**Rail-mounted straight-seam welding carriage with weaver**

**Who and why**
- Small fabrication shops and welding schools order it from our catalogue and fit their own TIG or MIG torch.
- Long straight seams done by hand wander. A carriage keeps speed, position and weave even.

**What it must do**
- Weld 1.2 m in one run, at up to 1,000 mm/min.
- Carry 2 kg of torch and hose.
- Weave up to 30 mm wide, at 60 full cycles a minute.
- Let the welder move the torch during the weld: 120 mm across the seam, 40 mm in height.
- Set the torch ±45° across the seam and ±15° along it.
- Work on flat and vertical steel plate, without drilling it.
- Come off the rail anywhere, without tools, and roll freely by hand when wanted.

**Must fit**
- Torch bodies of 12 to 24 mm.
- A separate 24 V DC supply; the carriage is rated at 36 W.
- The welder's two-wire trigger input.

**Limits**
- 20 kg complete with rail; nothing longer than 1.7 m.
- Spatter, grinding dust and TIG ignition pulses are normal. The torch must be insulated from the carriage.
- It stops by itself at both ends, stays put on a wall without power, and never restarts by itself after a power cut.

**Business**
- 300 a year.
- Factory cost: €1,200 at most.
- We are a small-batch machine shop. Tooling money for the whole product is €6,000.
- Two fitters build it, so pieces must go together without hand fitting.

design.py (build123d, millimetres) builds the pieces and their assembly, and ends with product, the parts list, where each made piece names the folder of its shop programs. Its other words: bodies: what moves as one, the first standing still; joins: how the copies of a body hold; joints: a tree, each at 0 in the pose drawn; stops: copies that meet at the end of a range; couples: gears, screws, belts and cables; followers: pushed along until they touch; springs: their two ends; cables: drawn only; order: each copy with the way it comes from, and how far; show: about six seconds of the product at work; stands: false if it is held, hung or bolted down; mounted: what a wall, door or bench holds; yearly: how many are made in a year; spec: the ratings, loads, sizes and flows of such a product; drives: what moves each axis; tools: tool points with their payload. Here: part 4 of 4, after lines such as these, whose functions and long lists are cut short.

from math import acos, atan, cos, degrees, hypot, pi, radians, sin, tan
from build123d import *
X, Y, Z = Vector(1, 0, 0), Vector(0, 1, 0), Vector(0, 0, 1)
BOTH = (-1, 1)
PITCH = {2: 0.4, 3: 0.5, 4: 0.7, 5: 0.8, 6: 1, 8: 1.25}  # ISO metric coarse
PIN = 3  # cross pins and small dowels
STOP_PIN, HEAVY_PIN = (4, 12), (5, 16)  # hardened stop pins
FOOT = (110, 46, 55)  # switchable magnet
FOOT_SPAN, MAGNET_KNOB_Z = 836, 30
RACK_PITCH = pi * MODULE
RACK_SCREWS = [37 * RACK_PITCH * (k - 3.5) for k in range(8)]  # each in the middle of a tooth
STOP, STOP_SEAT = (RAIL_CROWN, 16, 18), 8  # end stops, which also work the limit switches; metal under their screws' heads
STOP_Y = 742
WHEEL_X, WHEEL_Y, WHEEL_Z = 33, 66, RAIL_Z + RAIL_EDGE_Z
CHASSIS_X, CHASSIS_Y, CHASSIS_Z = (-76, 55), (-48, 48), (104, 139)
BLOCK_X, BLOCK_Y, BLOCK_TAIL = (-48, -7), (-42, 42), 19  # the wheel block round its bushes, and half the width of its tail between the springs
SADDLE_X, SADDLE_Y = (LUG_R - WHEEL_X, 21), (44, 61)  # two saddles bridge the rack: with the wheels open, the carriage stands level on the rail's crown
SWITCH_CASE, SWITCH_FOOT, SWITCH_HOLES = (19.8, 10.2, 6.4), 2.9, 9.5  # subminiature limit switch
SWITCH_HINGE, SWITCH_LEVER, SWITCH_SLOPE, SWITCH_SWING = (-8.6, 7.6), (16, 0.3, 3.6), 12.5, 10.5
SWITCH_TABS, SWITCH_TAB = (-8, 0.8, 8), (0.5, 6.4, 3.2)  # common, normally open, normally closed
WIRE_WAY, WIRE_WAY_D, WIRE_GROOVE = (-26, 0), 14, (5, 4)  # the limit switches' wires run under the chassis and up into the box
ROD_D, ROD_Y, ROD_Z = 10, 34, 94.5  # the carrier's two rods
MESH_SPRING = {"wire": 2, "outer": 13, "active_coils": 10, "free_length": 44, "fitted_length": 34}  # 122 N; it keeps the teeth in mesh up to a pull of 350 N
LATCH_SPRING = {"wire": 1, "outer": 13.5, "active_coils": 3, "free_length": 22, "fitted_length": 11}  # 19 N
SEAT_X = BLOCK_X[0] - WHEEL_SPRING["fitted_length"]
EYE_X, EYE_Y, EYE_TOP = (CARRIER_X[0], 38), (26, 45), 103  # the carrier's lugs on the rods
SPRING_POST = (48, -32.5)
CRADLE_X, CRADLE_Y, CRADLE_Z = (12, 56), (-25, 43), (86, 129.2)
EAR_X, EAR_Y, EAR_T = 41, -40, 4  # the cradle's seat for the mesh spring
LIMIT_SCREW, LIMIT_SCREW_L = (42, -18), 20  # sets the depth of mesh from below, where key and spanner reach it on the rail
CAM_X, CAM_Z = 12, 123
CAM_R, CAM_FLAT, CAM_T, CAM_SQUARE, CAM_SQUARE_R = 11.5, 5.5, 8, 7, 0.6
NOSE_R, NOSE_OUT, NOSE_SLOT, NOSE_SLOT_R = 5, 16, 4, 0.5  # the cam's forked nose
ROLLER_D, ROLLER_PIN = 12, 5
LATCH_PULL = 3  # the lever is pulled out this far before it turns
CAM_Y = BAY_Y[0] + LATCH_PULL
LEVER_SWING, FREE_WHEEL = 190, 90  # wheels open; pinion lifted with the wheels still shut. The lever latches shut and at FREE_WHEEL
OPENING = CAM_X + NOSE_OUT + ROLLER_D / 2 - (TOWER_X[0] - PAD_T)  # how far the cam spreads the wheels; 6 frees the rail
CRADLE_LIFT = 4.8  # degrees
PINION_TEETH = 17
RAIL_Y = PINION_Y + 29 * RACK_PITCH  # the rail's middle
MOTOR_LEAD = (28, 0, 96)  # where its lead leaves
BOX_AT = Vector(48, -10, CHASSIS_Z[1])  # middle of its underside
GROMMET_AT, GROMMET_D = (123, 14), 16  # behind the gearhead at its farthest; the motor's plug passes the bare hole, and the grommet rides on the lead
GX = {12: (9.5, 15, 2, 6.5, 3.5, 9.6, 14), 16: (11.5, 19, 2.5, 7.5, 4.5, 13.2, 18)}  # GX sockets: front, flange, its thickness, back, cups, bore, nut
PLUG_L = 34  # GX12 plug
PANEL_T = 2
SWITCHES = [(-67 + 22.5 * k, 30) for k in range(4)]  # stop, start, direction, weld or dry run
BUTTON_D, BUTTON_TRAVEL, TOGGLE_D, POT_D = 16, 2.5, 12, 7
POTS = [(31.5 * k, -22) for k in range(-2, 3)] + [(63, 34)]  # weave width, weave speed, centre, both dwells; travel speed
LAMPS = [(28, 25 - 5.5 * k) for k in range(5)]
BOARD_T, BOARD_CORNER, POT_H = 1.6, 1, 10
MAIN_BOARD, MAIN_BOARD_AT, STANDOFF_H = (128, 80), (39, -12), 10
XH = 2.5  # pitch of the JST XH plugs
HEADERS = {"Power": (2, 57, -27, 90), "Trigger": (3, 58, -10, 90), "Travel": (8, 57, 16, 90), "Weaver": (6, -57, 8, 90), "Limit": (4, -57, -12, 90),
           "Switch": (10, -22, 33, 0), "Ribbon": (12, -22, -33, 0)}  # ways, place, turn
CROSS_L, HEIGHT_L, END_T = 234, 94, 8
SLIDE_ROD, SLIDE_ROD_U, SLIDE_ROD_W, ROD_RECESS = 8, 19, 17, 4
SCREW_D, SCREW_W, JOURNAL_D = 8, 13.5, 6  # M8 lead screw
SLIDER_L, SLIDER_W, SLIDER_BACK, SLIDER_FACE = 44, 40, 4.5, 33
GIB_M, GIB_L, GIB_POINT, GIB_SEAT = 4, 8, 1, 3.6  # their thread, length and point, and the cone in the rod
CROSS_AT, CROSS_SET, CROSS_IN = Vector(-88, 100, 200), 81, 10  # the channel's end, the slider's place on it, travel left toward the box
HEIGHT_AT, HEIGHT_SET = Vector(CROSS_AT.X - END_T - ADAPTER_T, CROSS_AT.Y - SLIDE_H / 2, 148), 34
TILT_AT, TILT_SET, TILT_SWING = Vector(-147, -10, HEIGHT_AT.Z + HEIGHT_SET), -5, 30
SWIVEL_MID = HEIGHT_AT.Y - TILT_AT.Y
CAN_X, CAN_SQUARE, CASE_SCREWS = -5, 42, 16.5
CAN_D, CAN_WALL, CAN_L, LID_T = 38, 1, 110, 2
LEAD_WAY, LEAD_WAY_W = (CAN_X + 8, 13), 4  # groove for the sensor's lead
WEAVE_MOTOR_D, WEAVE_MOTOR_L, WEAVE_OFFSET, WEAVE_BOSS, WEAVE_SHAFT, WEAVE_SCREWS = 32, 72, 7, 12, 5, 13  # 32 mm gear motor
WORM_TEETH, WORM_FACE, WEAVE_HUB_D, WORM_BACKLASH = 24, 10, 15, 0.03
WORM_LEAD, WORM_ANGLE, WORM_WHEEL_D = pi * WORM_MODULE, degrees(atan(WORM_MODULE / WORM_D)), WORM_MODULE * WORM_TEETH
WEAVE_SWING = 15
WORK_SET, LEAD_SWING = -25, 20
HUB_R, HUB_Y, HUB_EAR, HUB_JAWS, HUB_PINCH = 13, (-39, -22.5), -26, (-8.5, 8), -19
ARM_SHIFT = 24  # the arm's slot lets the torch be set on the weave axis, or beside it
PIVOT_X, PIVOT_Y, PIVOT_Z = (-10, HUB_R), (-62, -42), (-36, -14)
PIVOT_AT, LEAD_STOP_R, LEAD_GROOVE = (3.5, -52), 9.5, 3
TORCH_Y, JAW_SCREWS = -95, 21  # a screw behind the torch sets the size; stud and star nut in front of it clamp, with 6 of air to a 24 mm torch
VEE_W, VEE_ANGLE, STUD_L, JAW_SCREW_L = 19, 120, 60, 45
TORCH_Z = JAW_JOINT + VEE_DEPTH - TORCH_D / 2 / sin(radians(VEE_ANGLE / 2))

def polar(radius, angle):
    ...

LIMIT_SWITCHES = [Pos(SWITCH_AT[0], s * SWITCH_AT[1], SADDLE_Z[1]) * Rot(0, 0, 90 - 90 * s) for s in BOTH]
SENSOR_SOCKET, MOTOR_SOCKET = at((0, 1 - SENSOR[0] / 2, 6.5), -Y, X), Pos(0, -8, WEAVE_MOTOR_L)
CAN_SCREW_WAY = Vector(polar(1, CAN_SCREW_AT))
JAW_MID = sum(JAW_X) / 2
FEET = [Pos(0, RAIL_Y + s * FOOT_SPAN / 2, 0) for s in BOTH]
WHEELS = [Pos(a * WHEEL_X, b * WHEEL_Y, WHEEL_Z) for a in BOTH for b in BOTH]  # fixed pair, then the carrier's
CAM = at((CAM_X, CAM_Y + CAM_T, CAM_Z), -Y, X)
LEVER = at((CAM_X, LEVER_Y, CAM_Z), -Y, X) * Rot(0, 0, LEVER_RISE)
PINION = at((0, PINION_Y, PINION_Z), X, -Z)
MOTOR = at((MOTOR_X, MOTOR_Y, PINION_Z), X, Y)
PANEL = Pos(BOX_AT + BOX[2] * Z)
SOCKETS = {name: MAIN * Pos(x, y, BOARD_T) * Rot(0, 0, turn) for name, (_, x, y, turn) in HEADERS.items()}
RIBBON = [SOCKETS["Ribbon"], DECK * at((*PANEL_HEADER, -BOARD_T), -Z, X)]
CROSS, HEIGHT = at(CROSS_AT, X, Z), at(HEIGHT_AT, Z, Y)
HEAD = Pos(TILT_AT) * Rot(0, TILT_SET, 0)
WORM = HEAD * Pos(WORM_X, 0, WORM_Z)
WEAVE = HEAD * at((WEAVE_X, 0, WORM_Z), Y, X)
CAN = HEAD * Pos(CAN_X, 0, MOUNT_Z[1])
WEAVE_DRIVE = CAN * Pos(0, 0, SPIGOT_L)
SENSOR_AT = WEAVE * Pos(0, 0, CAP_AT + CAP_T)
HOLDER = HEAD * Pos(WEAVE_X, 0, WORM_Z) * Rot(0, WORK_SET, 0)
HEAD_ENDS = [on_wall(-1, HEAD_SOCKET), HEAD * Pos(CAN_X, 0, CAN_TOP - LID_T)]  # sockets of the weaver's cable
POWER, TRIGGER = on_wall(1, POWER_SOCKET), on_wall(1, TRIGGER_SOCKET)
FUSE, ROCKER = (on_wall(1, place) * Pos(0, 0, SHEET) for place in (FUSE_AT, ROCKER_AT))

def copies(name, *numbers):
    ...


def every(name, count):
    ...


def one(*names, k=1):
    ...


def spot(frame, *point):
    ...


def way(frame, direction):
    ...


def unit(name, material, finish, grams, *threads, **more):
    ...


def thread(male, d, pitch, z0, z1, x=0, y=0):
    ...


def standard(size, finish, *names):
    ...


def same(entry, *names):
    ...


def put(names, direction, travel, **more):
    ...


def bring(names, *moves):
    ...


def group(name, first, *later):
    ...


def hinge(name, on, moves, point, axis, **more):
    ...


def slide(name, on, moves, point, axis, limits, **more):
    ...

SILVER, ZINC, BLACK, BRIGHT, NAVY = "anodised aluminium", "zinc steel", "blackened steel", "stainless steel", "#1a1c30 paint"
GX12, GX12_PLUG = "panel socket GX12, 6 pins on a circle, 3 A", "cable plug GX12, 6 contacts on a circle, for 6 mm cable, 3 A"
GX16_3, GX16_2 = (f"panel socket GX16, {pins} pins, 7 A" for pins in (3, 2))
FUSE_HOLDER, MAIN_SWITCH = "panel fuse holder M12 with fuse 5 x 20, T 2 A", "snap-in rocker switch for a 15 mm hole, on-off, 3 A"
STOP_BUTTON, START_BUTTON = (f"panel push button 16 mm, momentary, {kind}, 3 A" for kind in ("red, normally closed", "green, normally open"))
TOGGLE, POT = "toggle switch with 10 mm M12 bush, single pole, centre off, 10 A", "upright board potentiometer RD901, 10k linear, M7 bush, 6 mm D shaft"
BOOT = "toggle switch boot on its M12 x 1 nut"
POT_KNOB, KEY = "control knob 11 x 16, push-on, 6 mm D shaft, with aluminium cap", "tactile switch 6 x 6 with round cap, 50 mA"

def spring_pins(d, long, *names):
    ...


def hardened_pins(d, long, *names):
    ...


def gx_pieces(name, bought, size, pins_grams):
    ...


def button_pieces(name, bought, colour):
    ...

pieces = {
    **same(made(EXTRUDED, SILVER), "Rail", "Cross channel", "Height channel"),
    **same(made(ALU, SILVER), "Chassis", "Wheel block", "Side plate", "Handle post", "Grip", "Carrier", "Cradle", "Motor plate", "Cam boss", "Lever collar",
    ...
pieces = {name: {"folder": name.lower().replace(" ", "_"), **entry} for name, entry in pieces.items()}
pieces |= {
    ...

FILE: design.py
    **standard("ISO4762 M5x25", BLACK, "Seat screw"),
    **standard("ISO4762 M5x35", BLACK, "Block screw"),
    **standard("ISO4762 M6x12", BLACK, "Foot screw"),
    **standard("ISO4762 M6x30", BLACK, "Support screw"),
    **standard("ISO4762 M6x35", BLACK, "Tilt clamp screw"),
    **standard("ISO10642 M4x8", BLACK, "Cross stop screw"),
    **standard("ISO10642 M4x12", BLACK, "Pad screw", "Finger screw"),
    **standard("ISO10642 M4x16", BLACK, "Plate screw"),
    **standard("ISO10642 M6x20", ZINC, "Grip screw"),
    **standard("ISO7045 M3x5", ZINC, "Cover screw"),
    **standard("ISO7045 M3x6", ZINC, "Board screw", "Panel screw", "Can screw"),
    **standard("ISO7045 M3x8", ZINC, "Strip screw"),
    **same(unit("self-locking set screw with cone point and nylon patch M4 x 8, ISO 4027, 45H", "alloy steel", BLACK, 0.6,
                thread(True, GIB_M, PITCH[GIB_M], GIB_L, (GIB_M - GIB_POINT) / 2)), "Rod screw", "Height rod screw"),
    **standard("ISO4026 M4x5", BLACK, "Pinion screw", "Knob screw"),
    **standard("ISO4026 M3x3", BLACK, "Worm hub screw"),
    **standard("ISO4026 M3x4", BLACK, "Worm screw"),
    **standard("ISO4026 M4x8", BLACK, "Disc screw"),
    **standard("ISO4026 M5x6", BLACK, "Sleeve screw"),
    **standard(f"ISO4026 M5x{LIMIT_SCREW_L}", BLACK, "Limit screw"),
    **standard("ISO2338 3x12", "bright steel", "Plate dowel"),
    **standard("ISO2338 3x10", "bright steel", "Adapter dowel", "End plate dowel", "Knob plate dowel", "Slider dowel"),
    **standard("ISO2338 3x18", "bright steel", "Through dowel"),
    **hardened_pins(*STOP_PIN, "Lead stop"),
    **hardened_pins(ROLLER_PIN, CAM_T, "Roller pin"),
    **hardened_pins(*HEAVY_PIN, "Lever stop", "Tilt stop"),
    **standard("ISO2338 4x12", "bright steel", "Block dowel", "Support dowel"),
    **standard("DIN6799 8", BLACK, "Hub clip"),
    **standard("DIN6799 10", BLACK, "Swivel clip"),
    **standard("CLINCH M3", ZINC, "Box nut", "Cover nut"),
    **standard(f"STANDOFF M3x{STANDOFF_H}", ZINC, "Standoff"),
    **spring_pins(PIN, 12, "Thrust pin"),
    **spring_pins(PIN, 16, "Collar pin"),
    **spring_pins(PIN, 20, "Lever pin"),
    "Grommet": unit("rubber grommet for a 16 mm hole, 16 x 12, 1.5 mm panel", "rubber", "black rubber", 1.2, flexible=True),
    **gx_pieces("Head socket", GX12, 12, 1.1),
    **gx_pieces("Supply socket", GX16_3, 16, 2),
    **gx_pieces("Torch socket", GX16_2, 16, 1.8),
    "Head plug": unit(GX12_PLUG, "zinc alloy, nickel plated", "nickel", 9.1),
    "Head plug ring": unit(GX12_PLUG, "zinc alloy, nickel plated", "nickel", 3.6, thread(False, 12, 1, 3.5, 10)),
    "Dust cap": unit("dust cap with strap for a GX16 socket", "rubber", "black rubber", 2.5),
    "Fuse holder": unit(FUSE_HOLDER, "phenolic", "black plastic", 4, thread(True, 12, 1, 0, -11), thread(False, 7, 0.75, 3, -4)),
    "Fuse cap": unit(FUSE_HOLDER, "phenolic", "black plastic", 2, thread(True, 7, 0.75, 3, -4)),
    "Fuse holder nut": unit(FUSE_HOLDER, "pa6", "black plastic", 0.3, thread(False, 12, 1, 0, 2)),
    "Main switch": unit(MAIN_SWITCH, "pa6", "black plastic", 2.5),
    "Main switch rocker": unit(MAIN_SWITCH, "pc", "black plastic", 0.6),
    **button_pieces("Stop button", STOP_BUTTON, "#e0382c plastic"),
    **button_pieces("Start button", START_BUTTON, "#1f5c44 plastic"),
    "Toggle switch": unit(TOGGLE, "thermoset plastic and brass", "black plastic", 21, thread(True, TOGGLE_D, 1, 0, 10)),
    "Toggle lever": unit(TOGGLE, "brass", "chrome", 4),
    "Boot nut": unit(BOOT, "nickel brass", "nickel", 3.6, thread(False, TOGGLE_D, 1, 0, 4)),
    "Direction boot": unit(BOOT, "silicone", "#1c2060 rubber", 1.2),
    "Weld boot": unit(BOOT, "silicone", "#1f4a38 rubber", 1.2),
    "Potentiometer": unit(POT, "zinc steel", ZINC, 3.4, thread(True, POT_D, 0.75, POT_H, POT_H + 5)),
    "Potentiometer shaft": unit(POT, "aluminium", "aluminium", 1.1),
    "Potentiometer nut": unit(POT, "nickel brass", "nickel", 0.7, thread(False, POT_D, 0.75, 0, 2)),
    "Control knob": unit(POT_KNOB, "ABS", "#4a4a48 plastic", 1.2),
    "Control knob cap": unit(POT_KNOB, "aluminium", "aluminium", 0.2),
    "Readout": unit("LED display 0.28 in, 2 digits, red, common cathode, on socket strips", "epoxy", "#9a4a48 plastic", 1.6),
    "Speed readout": unit("LED display 0.28 in, 3 digits, red, common cathode, on socket strips", "epoxy", "#9a4a48 plastic", 2.2),
    "Pattern lamp": unit("LED 3 mm red on a 9.5 mm spacer", "epoxy", "#d89a9a plastic", 0.2),
    "Mode key": unit(KEY, "pa6", "black plastic", 0.3),
    "Mode key cap": unit(KEY, "ABS", "#4a90c0 plastic", 0.3),
}
for name, (ways, *_) in HEADERS.items():
    pieces[f"{name} header"] = unit(f"JST XH board socket, {ways} ways, 3 A", "pa6", "white plastic", round(0.12 * ways, 1))
for name, (ways, *_) in (HEADERS | {"Weave motor": (2,), "Sensor": (3,)}).items():
    pieces[f"{name} plug"] = unit(f"JST XH plug with crimp contacts, {ways} ways, 3 A", "pa6", "white plastic", round(0.12 * ways, 1))


def wheel_body(k):
    return [f"Wheel-{k}"] + copies("Wheel bearing outer", 2 * k - 1, 2 * k)


def axle_parts(k):
    return one("Axle", "Axle washer", "Axle nut", "Wheel spacer", k=k) + copies("Wheel bearing inner", 2 * k - 1, 2 * k)


def pair(name, k):
    return copies(name, 2 * k - 1, 2 * k)


def screw_body(k, screw):
    return [screw] + one("Slide knob", "Knob screw", "Thrust collar", "Thrust pin", k=k) + pair("Thrust nut", k)


def slider_parts(k):
    return one("Slider", "Slide nut", k=k) + pair("Slider bush", k) + pair("Slider dowel", k)


def four(name, k):
    return copies(name, *range(4 * k - 3, 4 * k + 1))


def frame_parts(k):
    return one("Knob plate", "Knob bush", "Thrust washer", "End plate", "End bush", k=k) + four("Knob plate screw", k) + pair("Knob plate dowel", k) + four("Strip screw", k)


HEAD_LINK = ("Head socket", "Head socket insert", "Head socket nut", "Head plug", "Head plug ring")
# The toggles' levers, the rocker, the mode key, the control knobs, the star nut and the loose jaw move in use; they are listed with what carries them
bodies = {
    "rail": ["Rail-1"],
    "carriage": [
        *one("Chassis", "Wheel block", "Side plate", "Grip", "Cam boss", "Box", "Motor cover", "Cover floor", "Grommet", "Main board", "Panel", "Panel board",
             "Supply socket", "Supply socket insert", "Supply socket nut", "Dust cap", "Torch socket", "Torch socket insert", "Torch socket nut",
             "Fuse holder", "Fuse cap", "Fuse holder nut", "Main switch", "Main switch rocker", "Stop button", "Stop button nut",
             "Start button", "Start button nut", "Direction boot", "Weld boot", "Speed readout", "Mode key", "Mode key cap",
             "Latch spring", "Arm support", *HEAD_LINK, *[f"{name} {part}" for name in HEADERS for part in ("header", "plug")]),
        "Ribbon header-2", "Ribbon plug-2", *slider_parts(1), *axle_parts(1), *axle_parts(2), *every("Pattern lamp", len(LAMPS)),
        *[c for name in ("Axle collar", "Block dowel", "Wheel spring", "Handle post", "Grip screw", "Cam bush", "Boss screw", "Toggle switch", "Toggle lever", "Boot nut",
                         "Limit switch", "Support dowel") for c in every(name, 2)],
        *[c for name in ("Block screw", "Rod bush", "Side screw", "Post screw", "Box screw", "Box nut", "Cover nut", "Cover screw", "Standoff", "Board screw",
                         "Panel screw", "Readout", "Support screw", "Slider screw", "Switch screw") for c in every(name, 4)],
        *[c for name in ("Potentiometer", "Potentiometer shaft", "Potentiometer nut", "Control knob", "Control knob cap") for c in every(name, len(POTS))]],
    **{f"magnet {k}": [f"Magnet knob-{k}"] for k in (1, 2)},
    "stop button": ["Stop button cap-1"],
    "start button": ["Start button cap-1"],
    **{f"wheel {k}": wheel_body(k) for k in range(1, 5)},
    **{f"limit {k}": [f"Limit lever-{k}"] for k in (1, 2)},
    "lever": one("Cam", "Cam shaft", "Roller pin", "Cam washer", "Cam screw", "Lever collar", "Lever stop", "Collar pin", "Lever", "Lever cap", "Lever pin"),
    "roller": ["Cam roller-1"],
    "carrier": [*one("Carrier", "Guide rod", "Hinge rod", "Push pad", "Pad screw", "Spring post", "Mesh spring", "Limit screw", "Limit nut"), *axle_parts(3), *axle_parts(4),
                *every("Eccentric bush", 2), *every("Spring seat", 2), *every("Seat screw", 2)],
    "cradle": [*one("Cradle", "Hinge bush", "Outer hinge bush", "Lift finger", "Pinion bearing outer", "Motor plate", "Travel motor"),
               *every("Finger screw", 2), *every("Plate screw", 3), *every("Plate dowel", 2), *every("Motor screw", 4)],
    "pinion": one("Pinion", "Pinion bearing inner", "Travel motor shaft") + every("Pinion screw", 2),
    "arm": [*one("Cross channel", "Cross stop", "Cross strip", "Adapter plate", "Height channel", "Height strip"), *frame_parts(1), *frame_parts(2),
            *[c for name in ("Cross rod", "Height rod", "Height rod screw", "Cross stop screw", "Through dowel", "Adapter dowel", "End plate dowel") for c in every(name, 2)],
            *every("Rod screw", 10), *every("Through screw", 4), *every("Adapter screw", 4), *every("End plate screw", 4)],
    "cross screw": screw_body(1, "Cross screw-1"),
    "height screw": screw_body(2, "Height screw-1"),
    "swivel": [*slider_parts(2), "Swivel block-1", "Tilt clamp screw-1", *every("Swivel screw", 4)],
    "head": [*one("Swivel pin", "Swivel clip", "Tilt stop", "Head bracket", "Gear case", "Weave sleeve", "Sleeve screw", "Case cap", "Angle sensor", "Sensor plug", "Motor mount",
                  "Weave motor", "Weave motor plug", "Can", "Can lid", "Worm bearing outer", "Foot bearing outer", "Thrust disc", "Disc screw", "Disc nut",
                  "Weave bearing outer", "Rear bearing outer"), *one(*HEAD_LINK, k=2), *every("Case screw", 4),
             *[c for name in ("Bracket screw", "Cap screw", "Sensor screw", "Weave motor screw", "Can screw") for c in every(name, 2)]],
    "worm": one("Worm shaft", "Worm screw", "Worm", "Worm hub screw", "Weave motor shaft", "Worm bearing inner", "Foot bearing inner"),
    "weave shaft": one("Worm wheel", "Weave shaft", "Weave key", "Sensor magnet", "Hub clip", "Weave bearing inner", "Rear bearing inner"),
    "hub": one("Holder hub", "Hub clamp screw") + every("Arm screw", 2),
    "holder": one("Holder arm", "Pivot block", "Lead stop", "Pivot washer", "Pivot screw") + every("Pivot block screw", 2),
    "clamp": one("Torch clamp", "Clamp jaw", "Jaw screw", "Clamp stud", "Star nut") + every("Liner", 2),
}


def pressed(host, *guests):
    return [[guest, host, "press"] for guest in guests]


# The set screws of pinion, worm, sleeve and slide knobs, spring post, sensor magnet, clamp stud and the screws of rack, pad, finger, cam, spring seats, cover strips and motors go in with medium thread-locker
joins = [
    *[j for k in range(1, 5) for j in pressed(*wheel_body(k))],
    *pressed("Wheel block-1", *every("Rod bush", 4), *every("Block dowel", 2)),
    *pressed("Chassis-1", *every("Support dowel", 2)),
    *pressed("Carrier-1", *one("Guide rod", "Hinge rod")),
    *pressed("Cradle-1", *one("Hinge bush", "Outer hinge bush", "Pinion bearing outer"), *every("Plate dowel", 2)),
    *pressed("Pinion-1", "Pinion bearing inner-1"),
    *pressed("Cam boss-1", *every("Cam bush", 2)),
    *pressed("Cam shaft-1", *one("Collar pin", "Lever pin")),
    *pressed("Cam-1", "Roller pin-1"),
    *pressed("Lever collar-1", "Lever stop-1"),
    *pressed("Box-1", *every("Box nut", 4), *every("Standoff", 4)),  # these and the cover's nuts are clinched before the powder coat
    *pressed("Motor cover-1", *every("Cover nut", 4)),
    ["Cover floor-1", "Motor cover-1", "weld"],  # TIG, stitched from outside
    ["Main switch-1", "Box-1", "snap"],
    # each socket comes with its insert locked in its shell
    *[[f"{name} insert-{k}", f"{name}-{k}", "press"] for name, k in (("Supply socket", 1), ("Torch socket", 1), ("Head socket", 1), ("Head socket", 2))],
    *[[f"{name} header-1", "Main board-1", "solder"] for name in HEADERS],
    *[[f"{name} plug-1", f"{name} header-1", "press"] for name in HEADERS],  # the plugs are pushed in and hold by their friction ribs
    ["Ribbon plug-2", "Ribbon header-2", "press"], ["Weave motor plug-1", "Weave motor-1", "press"], ["Sensor plug-1", "Angle sensor-1", "press"],
    # the readouts plug into socket strips, which are what is soldered
    *[[c, "Panel board-1", "solder"] for c in (*every("Potentiometer", len(POTS)), *every("Readout", 4), *every("Pattern lamp", len(LAMPS)), "Speed readout-1", "Mode key-1", "Ribbon header-2")],
    *[[f"Control knob-{k}", f"Potentiometer shaft-{k}", "press"] for k in range(1, len(POTS) + 1)],
    *[j for k, name in ((1, "Cross"), (2, "Height")) for j in (
        *pressed(f"{name} screw-1", f"Thrust pin-{k}"), *pressed(f"Slider-{k}", f"Slide nut-{k}", *pair("Slider dowel", k)),
        *[[bush, f"Slider-{k}", "glue"] for bush in pair("Slider bush", k)], *pressed(f"{name} channel-1", *pair("Knob plate dowel", k)),
        *pressed(f"Knob plate-{k}", f"Knob bush-{k}"), *pressed(f"End plate-{k}", f"End bush-{k}"))],
    *pressed("Cross channel-1", *every("Through dowel", 2)),
    *pressed("Height channel-1", *every("End plate dowel", 2), *every("Adapter dowel", 2)),
    *pressed("Head bracket-1", *one("Swivel pin", "Tilt stop")),
    *pressed("Worm shaft-1", *one("Worm", "Worm bearing inner")),
    *pressed("Weave shaft-1", *one("Weave bearing inner", "Rear bearing inner")),  # the keyed worm wheel lies between collar and front bearing; retaining compound fills its key's play
    *pressed("Pivot block-1", "Lead stop-1"),
    ["Liner-1", "Torch clamp-1", "glue"], ["Liner-2", "Clamp jaw-1", "glue"],
]

TRAVEL = [RAIL_Y + s * (STOP_Y - STOP[1] / 2 - SADDLE_Y[1]) for s in BOTH]
CROSS_RANGE = (CROSS_SET + SLIDER_L / 2 - CROSS_L, CROSS_IN)
HEIGHT_RANGE = (SLIDER_L / 2 - HEIGHT_SET, HEIGHT_L - SLIDER_L / 2 - HEIGHT_SET)
TILT_RANGE = (-TILT_SWING - TILT_SET, TILT_SWING - TILT_SET)
SCREW_RATIO, RACK_RATIO = PITCH[SCREW_D] / 360, PINION_TEETH * RACK_PITCH / 360  # mm a degree
SWUNG_OUT = {"cross knob": -60 / SCREW_RATIO}  # head and holder swing clear of the handle
joints = [
    slide("travel", "rail", "carriage", (0, 0, WHEEL_Z), Y, TRAVEL),
    slide("carrier", "carriage", "carrier", (0, 0, ROD_Z), X, (0, OPENING)),  # the rail stops it one way; the other end is the top of the cam's nose
    hinge("cradle", "carrier", "cradle", (sum(EYE_X) / 2, ROD_Y, ROD_Z), -X, range=[0, CRADLE_LIFT]),
    hinge("pinion", "cradle", "pinion", PINION.position, -X),
    *[hinge(f"wheel {k}", "carriage" if k < 3 else "carrier", f"wheel {k}", w.position, Z) for k, w in enumerate(WHEELS, 1)],
    *[slide(name, "carriage", name, spot(PANEL, *place, PANEL_T), -Z, (0, BUTTON_TRAVEL)) for name, place in zip(("stop button", "start button"), SWITCHES)],
    slide("cross", "carriage", "arm", spot(CROSS, 0, SLIDE_ROD_W, CROSS_SET), X, CROSS_RANGE, holds_by=["Slide nut-1", "Cross screw-1"]),
    hinge("cross knob", "arm", "cross screw", spot(CROSS, 0, SCREW_W, CROSS_L), X),
    slide("height", "arm", "swivel", spot(HEIGHT, 0, SLIDE_ROD_W, HEIGHT_SET), Z, HEIGHT_RANGE, holds_by=["Slide nut-2", "Height screw-1"]),
    hinge("height knob", "arm", "height screw", spot(HEIGHT, 0, SCREW_W, HEIGHT_L), -Z),
    hinge("tilt", "swivel", "head", spot(HEAD, 0, SWIVEL_MID, 0), Y, range=list(TILT_RANGE), after=SWUNG_OUT, holds_by=["Swivel block-1", "Swivel pin-1"]),
    hinge("weave", "head", "weave shaft", WEAVE.position, Y, range=[-WEAVE_SWING, WEAVE_SWING]),
    hinge("worm", "head", "worm", WORM.position, way(HEAD, Z)),
    hinge("work angle", "weave shaft", "hub", spot(WEAVE, 0, 0, sum(HUB_Y) / 2), Y, after=SWUNG_OUT, holds_by=["Holder hub-1", "Weave shaft-1"]),
    slide("torch offset", "hub", "holder", spot(HOLDER, HUB_R, sum(HUB_Y) / 2, 0), way(HOLDER, Z), (0, ARM_SHIFT), holds_by=["Holder arm-1", "Holder hub-1"]),
    hinge("lead angle", "holder", "clamp", spot(HOLDER, *PIVOT_AT, PIVOT_Z[1]), way(HOLDER, Z), range=[-LEAD_SWING, LEAD_SWING], holds_by=["Torch clamp-1", "Pivot block-1"]),
    *[hinge(f"magnet {k}", "rail", f"magnet {k}", spot(foot, -FOOT[0] / 2, 0, MAGNET_KNOB_Z), X, range=[0, 90]) for k, foot in enumerate(FEET, 1)],
    *[hinge(f"limit {k}", "carriage", f"limit {k}", spot(place, *SWITCH_HINGE, SWITCH_CASE[2] / 2), -Z, range=[0, SWITCH_SWING]) for k, place in enumerate(LIMIT_SWITCHES, 1)],
    # shut, the latch spring drops the stop pin into a notch; at FREE_WHEEL the hand pushes it into a second one; open, the wheel springs hold the lever past centre
    {"name": "lever", "type": "turn-slide", "on": "carriage", "moves": "lever", "at": list(CAM.position), "axis": list(-Y),
     "range": {"slide": [0, LATCH_PULL], "turn": [0, LEVER_SWING]}, "after": {"lever.slide": LATCH_PULL}, "holds_by": ["Lever stop-1", "Cam boss-1"]},
    hinge("roller", "lever", "roller", spot(CAM, -NOSE_OUT, 0, CAM_T / 2), -Y),
]


def stops(joint, limits, *pairs):
    return [{"joint": joint, "at": end, "between": list(pair)} for end, pair in zip(limits, pairs)]


def wheel_group(k):
    return group(f"wheel {k}", [f"Wheel-{k}"], put(one("Wheel bearing inner", "Wheel bearing outer", k=2 * k - 1), -Z, 10),
                 put([f"Wheel spacer-{k}"], Z, 15), put(one("Wheel bearing inner", "Wheel bearing outer", k=2 * k), Z, 10))


def wheel_steps(ks, seats):
    return [put(seats, -Z, 10), *[put([f"@wheel {k}"], -Z, 10) for k in ks], put(copies("Axle", *ks), -Z, 45),
            put(copies("Axle washer", *ks), Z, 12), put(copies("Axle nut", *ks), Z, 12)]


def slide_steps(k, frame, long, name):
    u, w, s = (Vector(way(frame, d)) for d in (X, Y, Z))
    groups = [group(f"slider {k}", [f"Slider-{k}"], put([f"Slide nut-{k}"], s, 35), put(pair("Slider bush", k), s, SLIDER_L + 5), put(pair("Slider dowel", k), w, 10)),
              group(f"screw {k}", [f"{name} screw-1"], put([f"Thrust collar-{k}"], s, 60), put([f"Thrust pin-{k}"], u, 15)),
              group(f"knob plate {k}", [f"Knob plate-{k}"], put([f"Knob bush-{k}"], -s, 14)),
              group(f"end plate {k}", [f"End plate-{k}"], put([f"End bush-{k}"], s, 10))]
    later = [put(pair("Knob plate dowel", k), s, 10), put([f"@slider {k}"], s, long), put([f"@screw {k}"], s, long + 15), put([f"@knob plate {k}"], s, 50),
             put(four("Knob plate screw", k), s, 25), put([f"Thrust washer-{k}"], s, 40), *[put([nut], s, 40) for nut in pair("Thrust nut", k)],
             put([f"Slide knob-{k}"], s, 20), put([f"Knob screw-{k}"], u, 12),
             put([f"@end plate {k}"], -s, 20), put([f"{name} strip-1"], w, 12), put(four("Strip screw", k), w, 10)]
    return groups, later


cross_groups, cross_steps = slide_steps(1, CROSS, CROSS_L, "Cross")
height_groups, height_steps = slide_steps(2, HEIGHT, HEIGHT_L, "Height")
HEAD_X, HEAD_Z, HOLDER_X, HOLDER_Z = (Vector(way(frame, d)) for frame in (HEAD, HOLDER) for d in (X, Z))
order = [
    {"put": one("Magnet", "Magnet knob")}, put(one("Magnet", "Magnet knob", k=2), Z, 10), put(["Rail-1"], Z, 20), put(every("Foot screw", 4), Z, 40),
    put(["Rack-1"], Z, 15), put(every("Rack screw", len(RACK_SCREWS)), Z, 20), put(every("End stop", 2), Z, 10), put(every("Stop screw", 2), Z, 25),
    *[wheel_group(k) for k in range(1, 5)],
    group("block", ["Wheel block-1"], put(copies("Rod bush", 1, 2), -X, 12), put(copies("Rod bush", 3, 4), X, 12), put(every("Block dowel", 2), Z, 10),
          *wheel_steps((1, 2), every("Axle collar", 2)), *[put(one("Limit switch", "Limit lever", k=k), Z, 10) for k in (1, 2)], put(every("Switch screw", 4), Z, 15)),
    group("pinion", ["Pinion-1"], put(one("Pinion bearing inner", "Pinion bearing outer"), X, 45)),
    group("cradle", ["Cradle-1"], put(["Hinge bush-1"], -X, 12), put(["Outer hinge bush-1"], X, 14), put(every("Plate dowel", 2), X, 10), put(["@pinion"], -X, 45)),
    group("carrier", ["Carrier-1"], *wheel_steps((3, 4), every("Eccentric bush", 2)), put(["Limit screw-1"], -Z, 15), put(["Limit nut-1"], -Z, 10), put(["Guide rod-1"], X, 120),
          put(["@cradle"], Z, 60), put(["Hinge rod-1"], X, 135), put(["Motor plate-1"], X, 12), put(every("Plate screw", 3), X, 20),
          put(one("Travel motor", "Travel motor shaft"), X, 35), put(every("Motor screw", 4), X, 90), put(every("Pinion screw", 2), Z, 28),
          put(["Push pad-1"], Z, 28), put(["Pad screw-1"], Z, 15), put(["Mesh spring-1"], Z, 40), put(["Spring post-1"], Z, 55)),
    bring(["@block"], -5 * X, 40 * Z), put(["@carrier"], X, 110), put(every("Wheel spring", 2), -X, 30), put(every("Spring seat", 2), -X, 15), put(every("Seat screw", 2), -X, 30),
    group("cam boss", ["Cam boss-1"], put(["Cam bush-2"], -Y, 36), put(["Cam bush-1"], -Y, 12)),
    group("cam shaft", ["Lever collar-1"], put(["Lever stop-1"], Y, 14), put(["Cam shaft-1"], Y, 50), put(["Collar pin-1"], X, 20),
          put(one("Lever", "Lever cap"), -Y, 20), put(["Lever pin-1"], way(LEVER, Y), 25)),
    group("cam", ["Cam-1"], put(["Cam roller-1"], -X, 15), put(["Roller pin-1"], -Y, 10)),
    group("lever", ["@cam boss"], put(["@cam shaft"], -Y, 58), put(["Latch spring-1"], Y, 25)),
    group("chassis", ["Chassis-1"], put(every("Support dowel", 2), Y, 10), put(["@lever"], -Y, 22), put(every("Boss screw", 2), -Y, 35),
          put(["@cam"], Y, 12), put(["Cam washer-1"], Y, 5), put(["Cam screw-1"], Y, 14)),
    put(["@chassis"], Z, 40), put(every("Block screw", 4), Z, 48), put(["Lift finger-1"], Z, 15), put(every("Finger screw", 2), Z, 20),
    put(["Side plate-1"], -X, 12), put(every("Side screw", 4), -X, 25),
    put(["Handle post-1"], -Y, 10), put(copies("Post screw", 1, 2), -Y, 25), put(["Handle post-2"], Y, 10), put(copies("Post screw", 3, 4), Y, 25),
    put(["Grip-1"], Z, 30), put(["Grip screw-1"], -Y, 25), put(["Grip screw-2"], Y, 25),
    group("cover", ["Motor cover-1"], put(every("Cover nut", 4), -Z, 5), put(["Cover floor-1"], -Z, 10)),
    group("main board", ["Main board-1"], put(one(*[f"{name} header" for name in HEADERS]), Z, 10)),
    group("box", ["Box-1"], bring(copies("Box nut", 1, 2), -5 * Z, 20 * X, 20 * Z), bring(copies("Box nut", 3, 4), -5 * Z, -20 * X, 20 * Z), put(every("Standoff", 4), -Z, 12),
          put(["@main board"], Z, 80), put(every("Board screw", 4), Z, 80),
          bring(one("Head socket", "Head socket insert"), 30 * X, 60 * Z), put(["Head socket nut-1"], -X, 10),
          bring(one("Supply socket", "Supply socket insert"), -30 * X, 60 * Z), put(["Dust cap-1"], X, 12), put(["Supply socket nut-1"], X, 12),
          bring(one("Torch socket", "Torch socket insert"), -30 * X, 60 * Z), put(["Torch socket nut-1"], X, 12),
          put(one("Fuse holder", "Fuse cap"), X, 35), bring(["Fuse holder nut-1"], -35 * X, 70 * Z), put(one("Main switch", "Main switch rocker"), X, 22)),
    put(["@box"], Z, 30), put(every("Box screw", 4), Z, 90), put(["Grommet-1"], Z, 10),  # the plugs of motor and limit switches go up through the floor while all is open
    put(["@cover"], X, 135), put(every("Cover screw", 4), Z, 90),
    put(one(*[f"{name} plug" for name in HEADERS]), Z, 10),
    group("panel board", ["Panel board-1"], *[put(one("Potentiometer", "Potentiometer shaft", k=k), Z, 10) for k in range(1, len(POTS) + 1)],
          put([*every("Readout", 4), "Speed readout-1", *every("Pattern lamp", len(LAMPS))], Z, 10), put(one("Mode key", "Mode key cap"), Z, 10),
          put(["Ribbon header-2"], -Z, 10), put(["Ribbon plug-2"], -Z, 10)),
    group("panel", ["Panel-1"], *[step for name in ("Stop button", "Start button") for step in (put(one(name, f"{name} cap"), Z, 36), put([f"{name} nut-1"], -Z, 34))],
          *[put(one("Toggle switch", "Toggle lever", k=k), -Z, 28) for k in (1, 2)], put(["Boot nut-1", "Direction boot-1"], Z, 25), put(["Boot nut-2", "Weld boot-1"], Z, 25),
          put(["@panel board"], -Z, 40), put(every("Potentiometer nut", len(POTS)), Z, 16),
          *[put(one("Control knob", "Control knob cap", k=k), Z, 14) for k in range(1, len(POTS) + 1)]),
    put(["@panel"], Z, 60), put(every("Panel screw", 4), Z, 10),
    *cross_groups, *height_groups,
    group("height slide", ["Height channel-1"], put(every("End plate dowel", 2), -Z, 10), put(every("Adapter dowel", 2), X, 10),
          put(every("Height rod", 2), Z, HEIGHT_L + 10), put(every("Height rod screw", 2), Y, 15), *height_steps, put(every("End plate screw", 4), -Z, 25)),
    group("arm", ["Cross channel-1"], put(["Cross stop-1"], -Y, 25), put(every("Cross stop screw", 2), Y, 12), put(every("Through dowel", 2), -X, 10), put(every("Cross rod", 2), X, CROSS_L + 10),
          put(copies("Rod screw", 1, 2, 3, 4, 5), -Z, 15), put(copies("Rod screw", 6, 7, 8, 9, 10), Z, 15), *cross_steps,
          put(["Adapter plate-1"], -X, 10), put(every("Through screw", 4), -X, 32), put(["@height slide"], -X, 10), put(every("Adapter screw", 4), X, 20),
          put(["Arm support-1"], -Y, 10), put(every("Slider screw", 4), -Y, 20),
          put(["Swivel block-1"], -X, 10), put(every("Swivel screw", 4), -X, 42), put(["Tilt clamp screw-1"], Z, 45)),
    put(["@arm"], Y, 20), put(every("Support screw", 4), Y, 35),
    group("weave shaft", ["Weave shaft-1"], put(["Weave key-1"], HEAD_X, 8), put(["Worm wheel-1"], -Y, 50), put(one("Weave bearing inner", "Weave bearing outer"), -Y, 35),
          put(one("Rear bearing inner", "Rear bearing outer"), Y, 20), put(["Sensor magnet-1"], Y, 12)),
    group("sleeve", ["Weave sleeve-1"], put(["@weave shaft"], Y, 75), put(["Case cap-1"], Y, 15), put(every("Cap screw", 2), Y, 12),
          put(["Angle sensor-1"], Y, 10), put(every("Sensor screw", 2), Y, 14)),
    group("worm", ["Worm shaft-1"], put(["Worm-1"], -HEAD_Z, 36), put(["Worm hub screw-1"], -Y, 6), put(one("Worm bearing inner", "Worm bearing outer"), HEAD_Z, 32)),
    group("weave motor", ["Motor mount-1"], put(one("Weave motor", "Weave motor shaft"), HEAD_Z, 20), put(every("Weave motor screw", 2), -HEAD_Z, 40)),
    group("lid", ["Can lid-1"], put(one("Head socket", "Head socket insert", k=2), -HEAD_Z, 20), put(["Head socket nut-2"], HEAD_Z, 10)),
    group("bracket", ["Head bracket-1"], put(["Swivel pin-1"], -Y, 85), put(["Tilt stop-1"], Y, 14)),
    group("head", ["Gear case-1"], put(["Thrust disc-1"], HEAD_Z, 48), put(one("Foot bearing inner", "Foot bearing outer"), HEAD_Z, 48), put(["@sleeve"], Y, 68),
          put(["@worm"], HEAD_Z, 48, lead=WORM_LEAD, at=list(WORM.position)), put(["@weave motor"], HEAD_Z, 30), put(every("Case screw", 4), HEAD_Z, 35), put(["Worm screw-1"], -Y, 22),
          put(["Disc screw-1"], -HEAD_Z, 10), put(["Disc nut-1"], -HEAD_Z, 8), put(["Sleeve screw-1"], -HEAD_Z, 10),
          put(["Can-1"], HEAD_Z, 90), put(["Can screw-1"], way(HEAD, CAN_SCREW_WAY), 8), put(["Weave motor plug-1"], HEAD_Z, 35), put(["Sensor plug-1"], HEAD_Z, 8),
          put(["@lid"], HEAD_Z, 15), put(["Can screw-2"], way(HEAD, CAN_SCREW_WAY), 8), put(["@bracket"], HEAD_X, 12), put(every("Bracket screw", 2), HEAD_X, 20)),
    put(["@head"], -Y, 75), put(["Swivel clip-1"], HEAD_Z, 35),
    group("jaw", ["Clamp jaw-1"], put(["Liner-2"], HOLDER_Z, 8), put(["Clamp stud-1"], -HOLDER_Z, STUD_L + 5)),
    group("clamp", ["Torch clamp-1"], put(["Liner-1"], -HOLDER_Z, 8), put(["@jaw"], -HOLDER_Z, 45), put(["Jaw screw-1"], HOLDER_Z, 50), put(["Star nut-1"], HOLDER_Z, 34)),
    group("holder", ["Holder hub-1"], put(["Hub clamp screw-1"], HOLDER_Z, 24), put(["Holder arm-1"], HOLDER_X, 10), put(every("Arm screw", 2), HOLDER_X, 15),
          put(["Pivot block-1"], -Y, 24), put(every("Pivot block screw", 2), HOLDER_X, 15), put(["Lead stop-1"], HOLDER_Z, 12),
          put(["@clamp"], HOLDER_Z, 40), put(["Pivot washer-1"], HOLDER_Z, 10), put(["Pivot screw-1"], HOLDER_Z, 20)),
    put(["@holder"], -Y, 25), put(["Hub clip-1"], HEAD_Z, 20),
    bring(one("Head plug", "Head plug ring"), -40 * X, 160 * Z), put(one("Head plug", "Head plug ring", k=2), HEAD_Z, 12),
]

def lead(d, finish, *through):
    return {"d": d, "finish": finish, "through": [[body, list(point), list(direction)] for body, point, direction in through]}


def plug_top(place, along=0):
    return spot(place, along, 0, 10)


def tab(k, x, depth):
    return spot(PANEL, SWITCHES[k][0] + x, SWITCHES[k][1], -depth)


def service_loop(start, end, out, back, turn):
    """A lead that hangs from the panel in a loop along y, so that the panel lifts off with its plugs in: out and back are heights, turn is a y."""
    x, side = (start[0] + end[0]) / 2, 1 if turn > start[1] else -1
    return [(C, start, -Z), (C, (start[0], turn - 22 * side, out), side * Y), (C, (x, turn, (out + back) / 2), -Z), (C, (end[0], turn - 22 * side, back), -side * Y), (C, end, -Z)]


def switch_lead(finish, start, pin):
    return lead(1.3, finish, *service_loop(start, plug_top(SOCKETS["Switch"], XH * pin), 182, 171, -36))


def limit_lead(k, tab, way_no):
    """From a tab of a limit switch along the chassis's groove, and up into the box."""
    side, lane = BOTH[k], 0.8 if way_no % 2 else -0.8
    start = spot(LIMIT_SWITCHES[k], tab, -SWITCH_FOOT - SWITCH_TAB[1] + 2, SWITCH_CASE[2] / 2 + SWITCH_TAB[2] / 2)
    x, groove = WIRE_WAY[0] + lane, CHASSIS_Z[0] + WIRE_GROOVE[1] / 2
    return lead(1.2, "black plastic", (C, start, (-1, 0, 0.3)), (C, (x + 9, side * (46 + lane), 102), -X), (C, (x, side * 40, groove), -side * Y),
                (C, (x, side * 10, groove), -side * Y), (C, (x - 2, side * 2, groove + 9), Z), (C, (x - 4, side * 2, BOX_AT.Z + 24), Z),
                (C, plug_top(SOCKETS["Limit"], XH * (way_no - 1.5)), -Z))


C = "carriage"
SOCKET_CUPS = spot(HEAD_ENDS[1], 0, 0, -GX[12][3])
CAN_COIL = [("head", spot(WEAVE_DRIVE, *polar(10, 90 * k), WEAVE_MOTOR_L + 18 - k), way(CAN, polar(1, 90 * k + 90))) for k in range(5)]  # slack to lift the lid
SENSOR_WAY = polar(CAN_D / 2 - CAN_WALL - 1, degrees(atan(LEAD_WAY[1] / (LEAD_WAY[0] - CAN_X))) + 3)  # between motor and can
# Rails: 24 V, 1.7 A from a separate SELV supply of 60 W by Supply socket, Fuse holder and Main switch to Power header; 5 V, 0.5 A from the
# converter on the main board; 24 V run, 1.4 A, through the run relay, which Start button picks up, and Stop button or either Limit switch drops.
# The socket's third pin is free: with no earth wire, no welding current can stray from the work through the lead.
# Travel motor (limited to 0.45 A, its gearhead's 3 N m or 235 N): bridge U2 on 24 V run; its brake (0.15 A): switch Q1 on 24 V run;
# its encoder: 5 V, two filtered inputs of U1; all by the screened eight-core lead to Travel header.
# Limit switches (normally closed, 24 V, 20 mA): in the run relay's hold circuit, by four wires to Limit header. While Start button is held,
# U1 sees which one is open, and drives only away from that end, with the torch off.
# Weave motor (limited to 0.7 A, its 0.4 N m): bridge U3 on 24 V run; Angle sensor: 5 V, a filtered input of U1; both by Weaver header,
# the screened five-core head cable (the screen has the sixth pin) and their plugs. The sensor is absolute, so the weaver needs no homing.
# Torch trigger: dry contact of relay K2, by Trigger header to Torch socket. Stop and start buttons and both toggles: Switch header.
# The direction toggle's middle is the normal stop, with crater fill and the torch back at centre; Stop button cuts drives and torch at once.
# Knobs, readouts, lamps and mode key: panel board, by the ribbon.
cables = [
    lead(6, "black rubber", (C, spot(HEAD_ENDS[0], 0, 0, PLUG_L - 5), -X), (C, (-105, 8, 203), (-1, 0.25, 0.15)), ("head", (-150, 21, 213), (-1, 0.15, 0.35)),
         ("head", (-272, 25, 255), (-1, 0, 0.55)), ("head", (-336, 15, 365), (0, -0.1, 1)), ("head", (-262, 0, 466), (1, -0.1, 0.05)),
         ("head", (-176, -10, 410), (0.4, 0, -1)), ("head", spot(HEAD_ENDS[1], 0, 0, PLUG_L - 5), -HEAD_Z)),
    lead(2.5, "grey plastic", ("head", SOCKET_CUPS, -HEAD_Z), *CAN_COIL, ("head", plug_top(WEAVE_DRIVE * MOTOR_SOCKET), -HEAD_Z)),
    lead(1.8, "grey plastic", ("head", SOCKET_CUPS, -HEAD_Z), ("head", spot(WEAVE_DRIVE, *SENSOR_WAY, WEAVE_MOTOR_L), -HEAD_Z), ("head", spot(WEAVE_DRIVE, *SENSOR_WAY, 0), -HEAD_Z),
         ("head", spot(CAN, *SENSOR_WAY, -3), -HEAD_Z), ("head", spot(HEAD, LEAD_WAY[0], 26, 0), Y), ("head", plug_top(SENSOR_AT * SENSOR_SOCKET), -HEAD_Z)),
    *[limit_lead(k, tab, 2 * k + n) for k in (0, 1) for n, tab in enumerate(SWITCH_TABS[::2])],
    lead(3, "grey plastic", (C, spot(HEAD_ENDS[0], 0, 0, -GX[12][3]), X), (C, plug_top(SOCKETS["Weaver"]), -Z)),
    lead(4, "grey plastic", ("cradle", spot(MOTOR, *MOTOR_LEAD), -X), ("cradle", spot(MOTOR, MOTOR_LEAD[0], 12, MOTOR_LEAD[2] - 26), (-0.7, -0.1, 1)),
         (C, (GROMMET_AT[0] + 3, GROMMET_AT[1] + 2, BOX_AT.Z - 3), (0, -0.2, 1)), (C, (*GROMMET_AT, BOX_AT.Z + 9), (-0.4, 0, 1)),
         (C, (112, 22, 180), (-0.2, 0.3, 1)), (C, (92, 36, 197), -X), (C, (68, 26, 190), (0, -1, -0.3)), (C, (82, 8, 179), (1, -0.5, -0.5)), (C, plug_top(SOCKETS["Travel"]), -Z)),
    lead(1.8, "red plastic", (C, spot(POWER, 0.28 * GX[16][5], 0, -12), -X), (C, (98, 10, 190), -Y), (C, spot(FUSE, 0, 0, -32), X)),
    lead(1.8, "red plastic", (C, spot(FUSE, 0, 5.6, -21), Z), (C, (108, -34, 186), -Y), (C, spot(ROCKER, 0, 3.5, -19), X)),
    lead(1.8, "red plastic", (C, spot(ROCKER, 0, -3.5, -19), -X), (C, plug_top(SOCKETS["Power"], -XH / 2), -Z)),
    lead(1.8, "black plastic", (C, spot(POWER, -0.14 * GX[16][5], 0.24 * GX[16][5], -12), -X), (C, (88, 0, 186), -Y), (C, plug_top(SOCKETS["Power"], XH / 2), -Z)),
    *[lead(1.5, "yellow plastic", (C, spot(TRIGGER, s * 0.28 * GX[16][5], 0, -12), -X), (C, (104 - 2 * s, -6 + 2 * s, 180), (-0.5, -1, 0)), (C, plug_top(SOCKETS["Trigger"], s * XH), -Z)) for s in BOTH],
    *[switch_lead("blue plastic", tab(k, 4 * s, 33 - PANEL_T), 2 * k - 4 + s / 2) for k in (0, 1) for s in BOTH],
    *[switch_lead("white plastic", spot(PANEL, SWITCHES[k][0], SWITCHES[k][1] + 9.5 * s, -28), 3 * k - 5.5 + s) for k in (2, 3) for s in (-1, 0, 1)],
    *[lead(1.3, "grey plastic", *service_loop(*[plug_top(end, XH * (k - 5.5)) for end in reversed(RIBBON)], 196, 186, -6)) for k in range(HEADERS["Ribbon"][0])],
]

TORCH_AT = spot(HOLDER, JAW_MID, TORCH_Y, TORCH_Z)
product = {
    "name": "Rail-guided straight-seam welding carriage with weaver",
    "yearly": 300,
    "pieces": pieces,
    "bodies": bodies,
    "joins": joins,
    "joints": joints,
    "stops": [
        *stops("travel", TRAVEL, ("Wheel block-1", "End stop-1"), ("Wheel block-1", "End stop-2")),
        *stops("lever.turn", (0, LEVER_SWING), *2 * [("Lever stop-1", "Cam boss-1")]),
        *stops("lever.slide", (0, LATCH_PULL), ("Lever collar-1", "Cam boss-1"), ("Cam-1", "Cam boss-1")),
        *stops("carrier", (0,), ("Wheel-3", "Rail-1")),
        *stops("cradle", (0,), ("Limit screw-1", "Cradle-1")),
        *stops("cross", CROSS_RANGE, ("Knob plate-1", "Slider-1"), ("Cross stop-1", "Slider-1")),
        *stops("height", HEIGHT_RANGE, ("End plate-2", "Slider-2"), ("Knob plate-2", "Slider-2")),
        *stops("tilt", TILT_RANGE, *2 * [("Tilt stop-1", "Swivel block-1")]),
        *stops("torch offset", (0, ARM_SHIFT), ("Arm screw-2", "Holder arm-1"), ("Arm screw-1", "Holder arm-1")),
        *stops("lead angle", (-LEAD_SWING, LEAD_SWING), *2 * [("Lead stop-1", "Torch clamp-1")]),
    ],
    "couples": [
        {"follows": "pinion", "drive": "travel", "ratio": 1 / RACK_RATIO, "between": ["Pinion-1", "Rack-1"]},  # while the lever is shut; open, it lifts the pinion out of mesh
        *[{"follows": f"wheel {k}", "drive": "travel", "friction": True, "between": [f"Wheel-{k}", "Rail-1"]} for k in range(1, 5)],
        {"follows": "cross", "drive": "cross knob", "ratio": SCREW_RATIO, "between": ["Slide nut-1", "Cross screw-1"]},
        {"follows": "height", "drive": "height knob", "ratio": SCREW_RATIO, "between": ["Slide nut-2", "Height screw-1"]},
        {"follows": "worm", "drive": "weave", "ratio": -WORM_TEETH, "between": ["Worm-1", "Worm wheel-1"]},
    ],
    "followers": [
        {"joint": "cradle", "between": ["Lift finger-1", "Cam-1"], "toward": -1},
        {"joint": "carrier", "between": ["Push pad-1", "Cam roller-1"], "toward": -1},
        *[{"joint": f"limit {k}", "between": [f"Limit lever-{k}", f"End stop-{k}"], "toward": -1} for k in (1, 2)],
    ],
    "springs": [
        *[{"copy": f"Wheel spring-{k}", "from": [C, [BLOCK_X[0], s * ROD_Y, ROD_Z]], "to": ["carrier", [SEAT_X, s * ROD_Y, ROD_Z]]} for k, s in enumerate(BOTH, 1)],
        {"copy": "Latch spring-1", "from": [C, [CAM_X, CAM_Y - LATCH_SPRING["fitted_length"], CAM_Z]], "to": ["lever", [CAM_X, CAM_Y, CAM_Z]]},
        {"copy": "Mesh spring-1", "from": ["cradle", [*SPRING_POST, CRADLE_Z[0] + EAR_T]], "to": ["carrier", [*SPRING_POST, CRADLE_Z[0] + EAR_T + MESH_SPRING["fitted_length"]]]},
    ],
    "cables": cables,
    "order": order,
    "drives": [
        {"joint": "travel", "by": ["Travel motor-1", "Travel motor shaft-1"], "rated": 235, "peak": 235, "speed": 16.7, "brake": True},
        {"joint": "weave", "by": ["Weave motor-1", "Weave motor shaft-1"], "rated": 2.2, "peak": 3, "speed": 45},
    ],
    "tools": [{"on": "Liner-1", "at": TORCH_AT, "payload_kg": 2}],
    "show": [
        {"move": {"cross knob": -75 / SCREW_RATIO, "height knob": 20 / SCREW_RATIO}, "seconds": 1},
        {"move": {"tilt": 10, "work angle": -60, "torch offset": round(-TORCH_Z, 1), "lead angle": 12, "height knob": -8 / SCREW_RATIO}, "seconds": 1},
        {"move": {"start button": BUTTON_TRAVEL}, "seconds": 0.2},
        *[{"move": {"travel": -15 * k, "weave": 12 * (-1) ** k, "start button": 0}, "seconds": 0.9, "steady": True} for k in range(1, 5)],
        {"move": {"weave": 0, "height knob": 30 / SCREW_RATIO}, "seconds": 0.6},
    ],
    "stands": False,
    "mounted": every("Magnet", 2),  # the magnets hold the rail on the work
    "spec": {
        "grams": 16600,
        "volts": 24,
        "watts": 36,
        "loads": [{"on": "Liner-1", "newtons": 20, "way": [0, 0, -1], "at": TORCH_AT}, {"joint": "lever.turn", "newtons": 150}],  # torch and hose; a hand against the lever's stops
    },
}
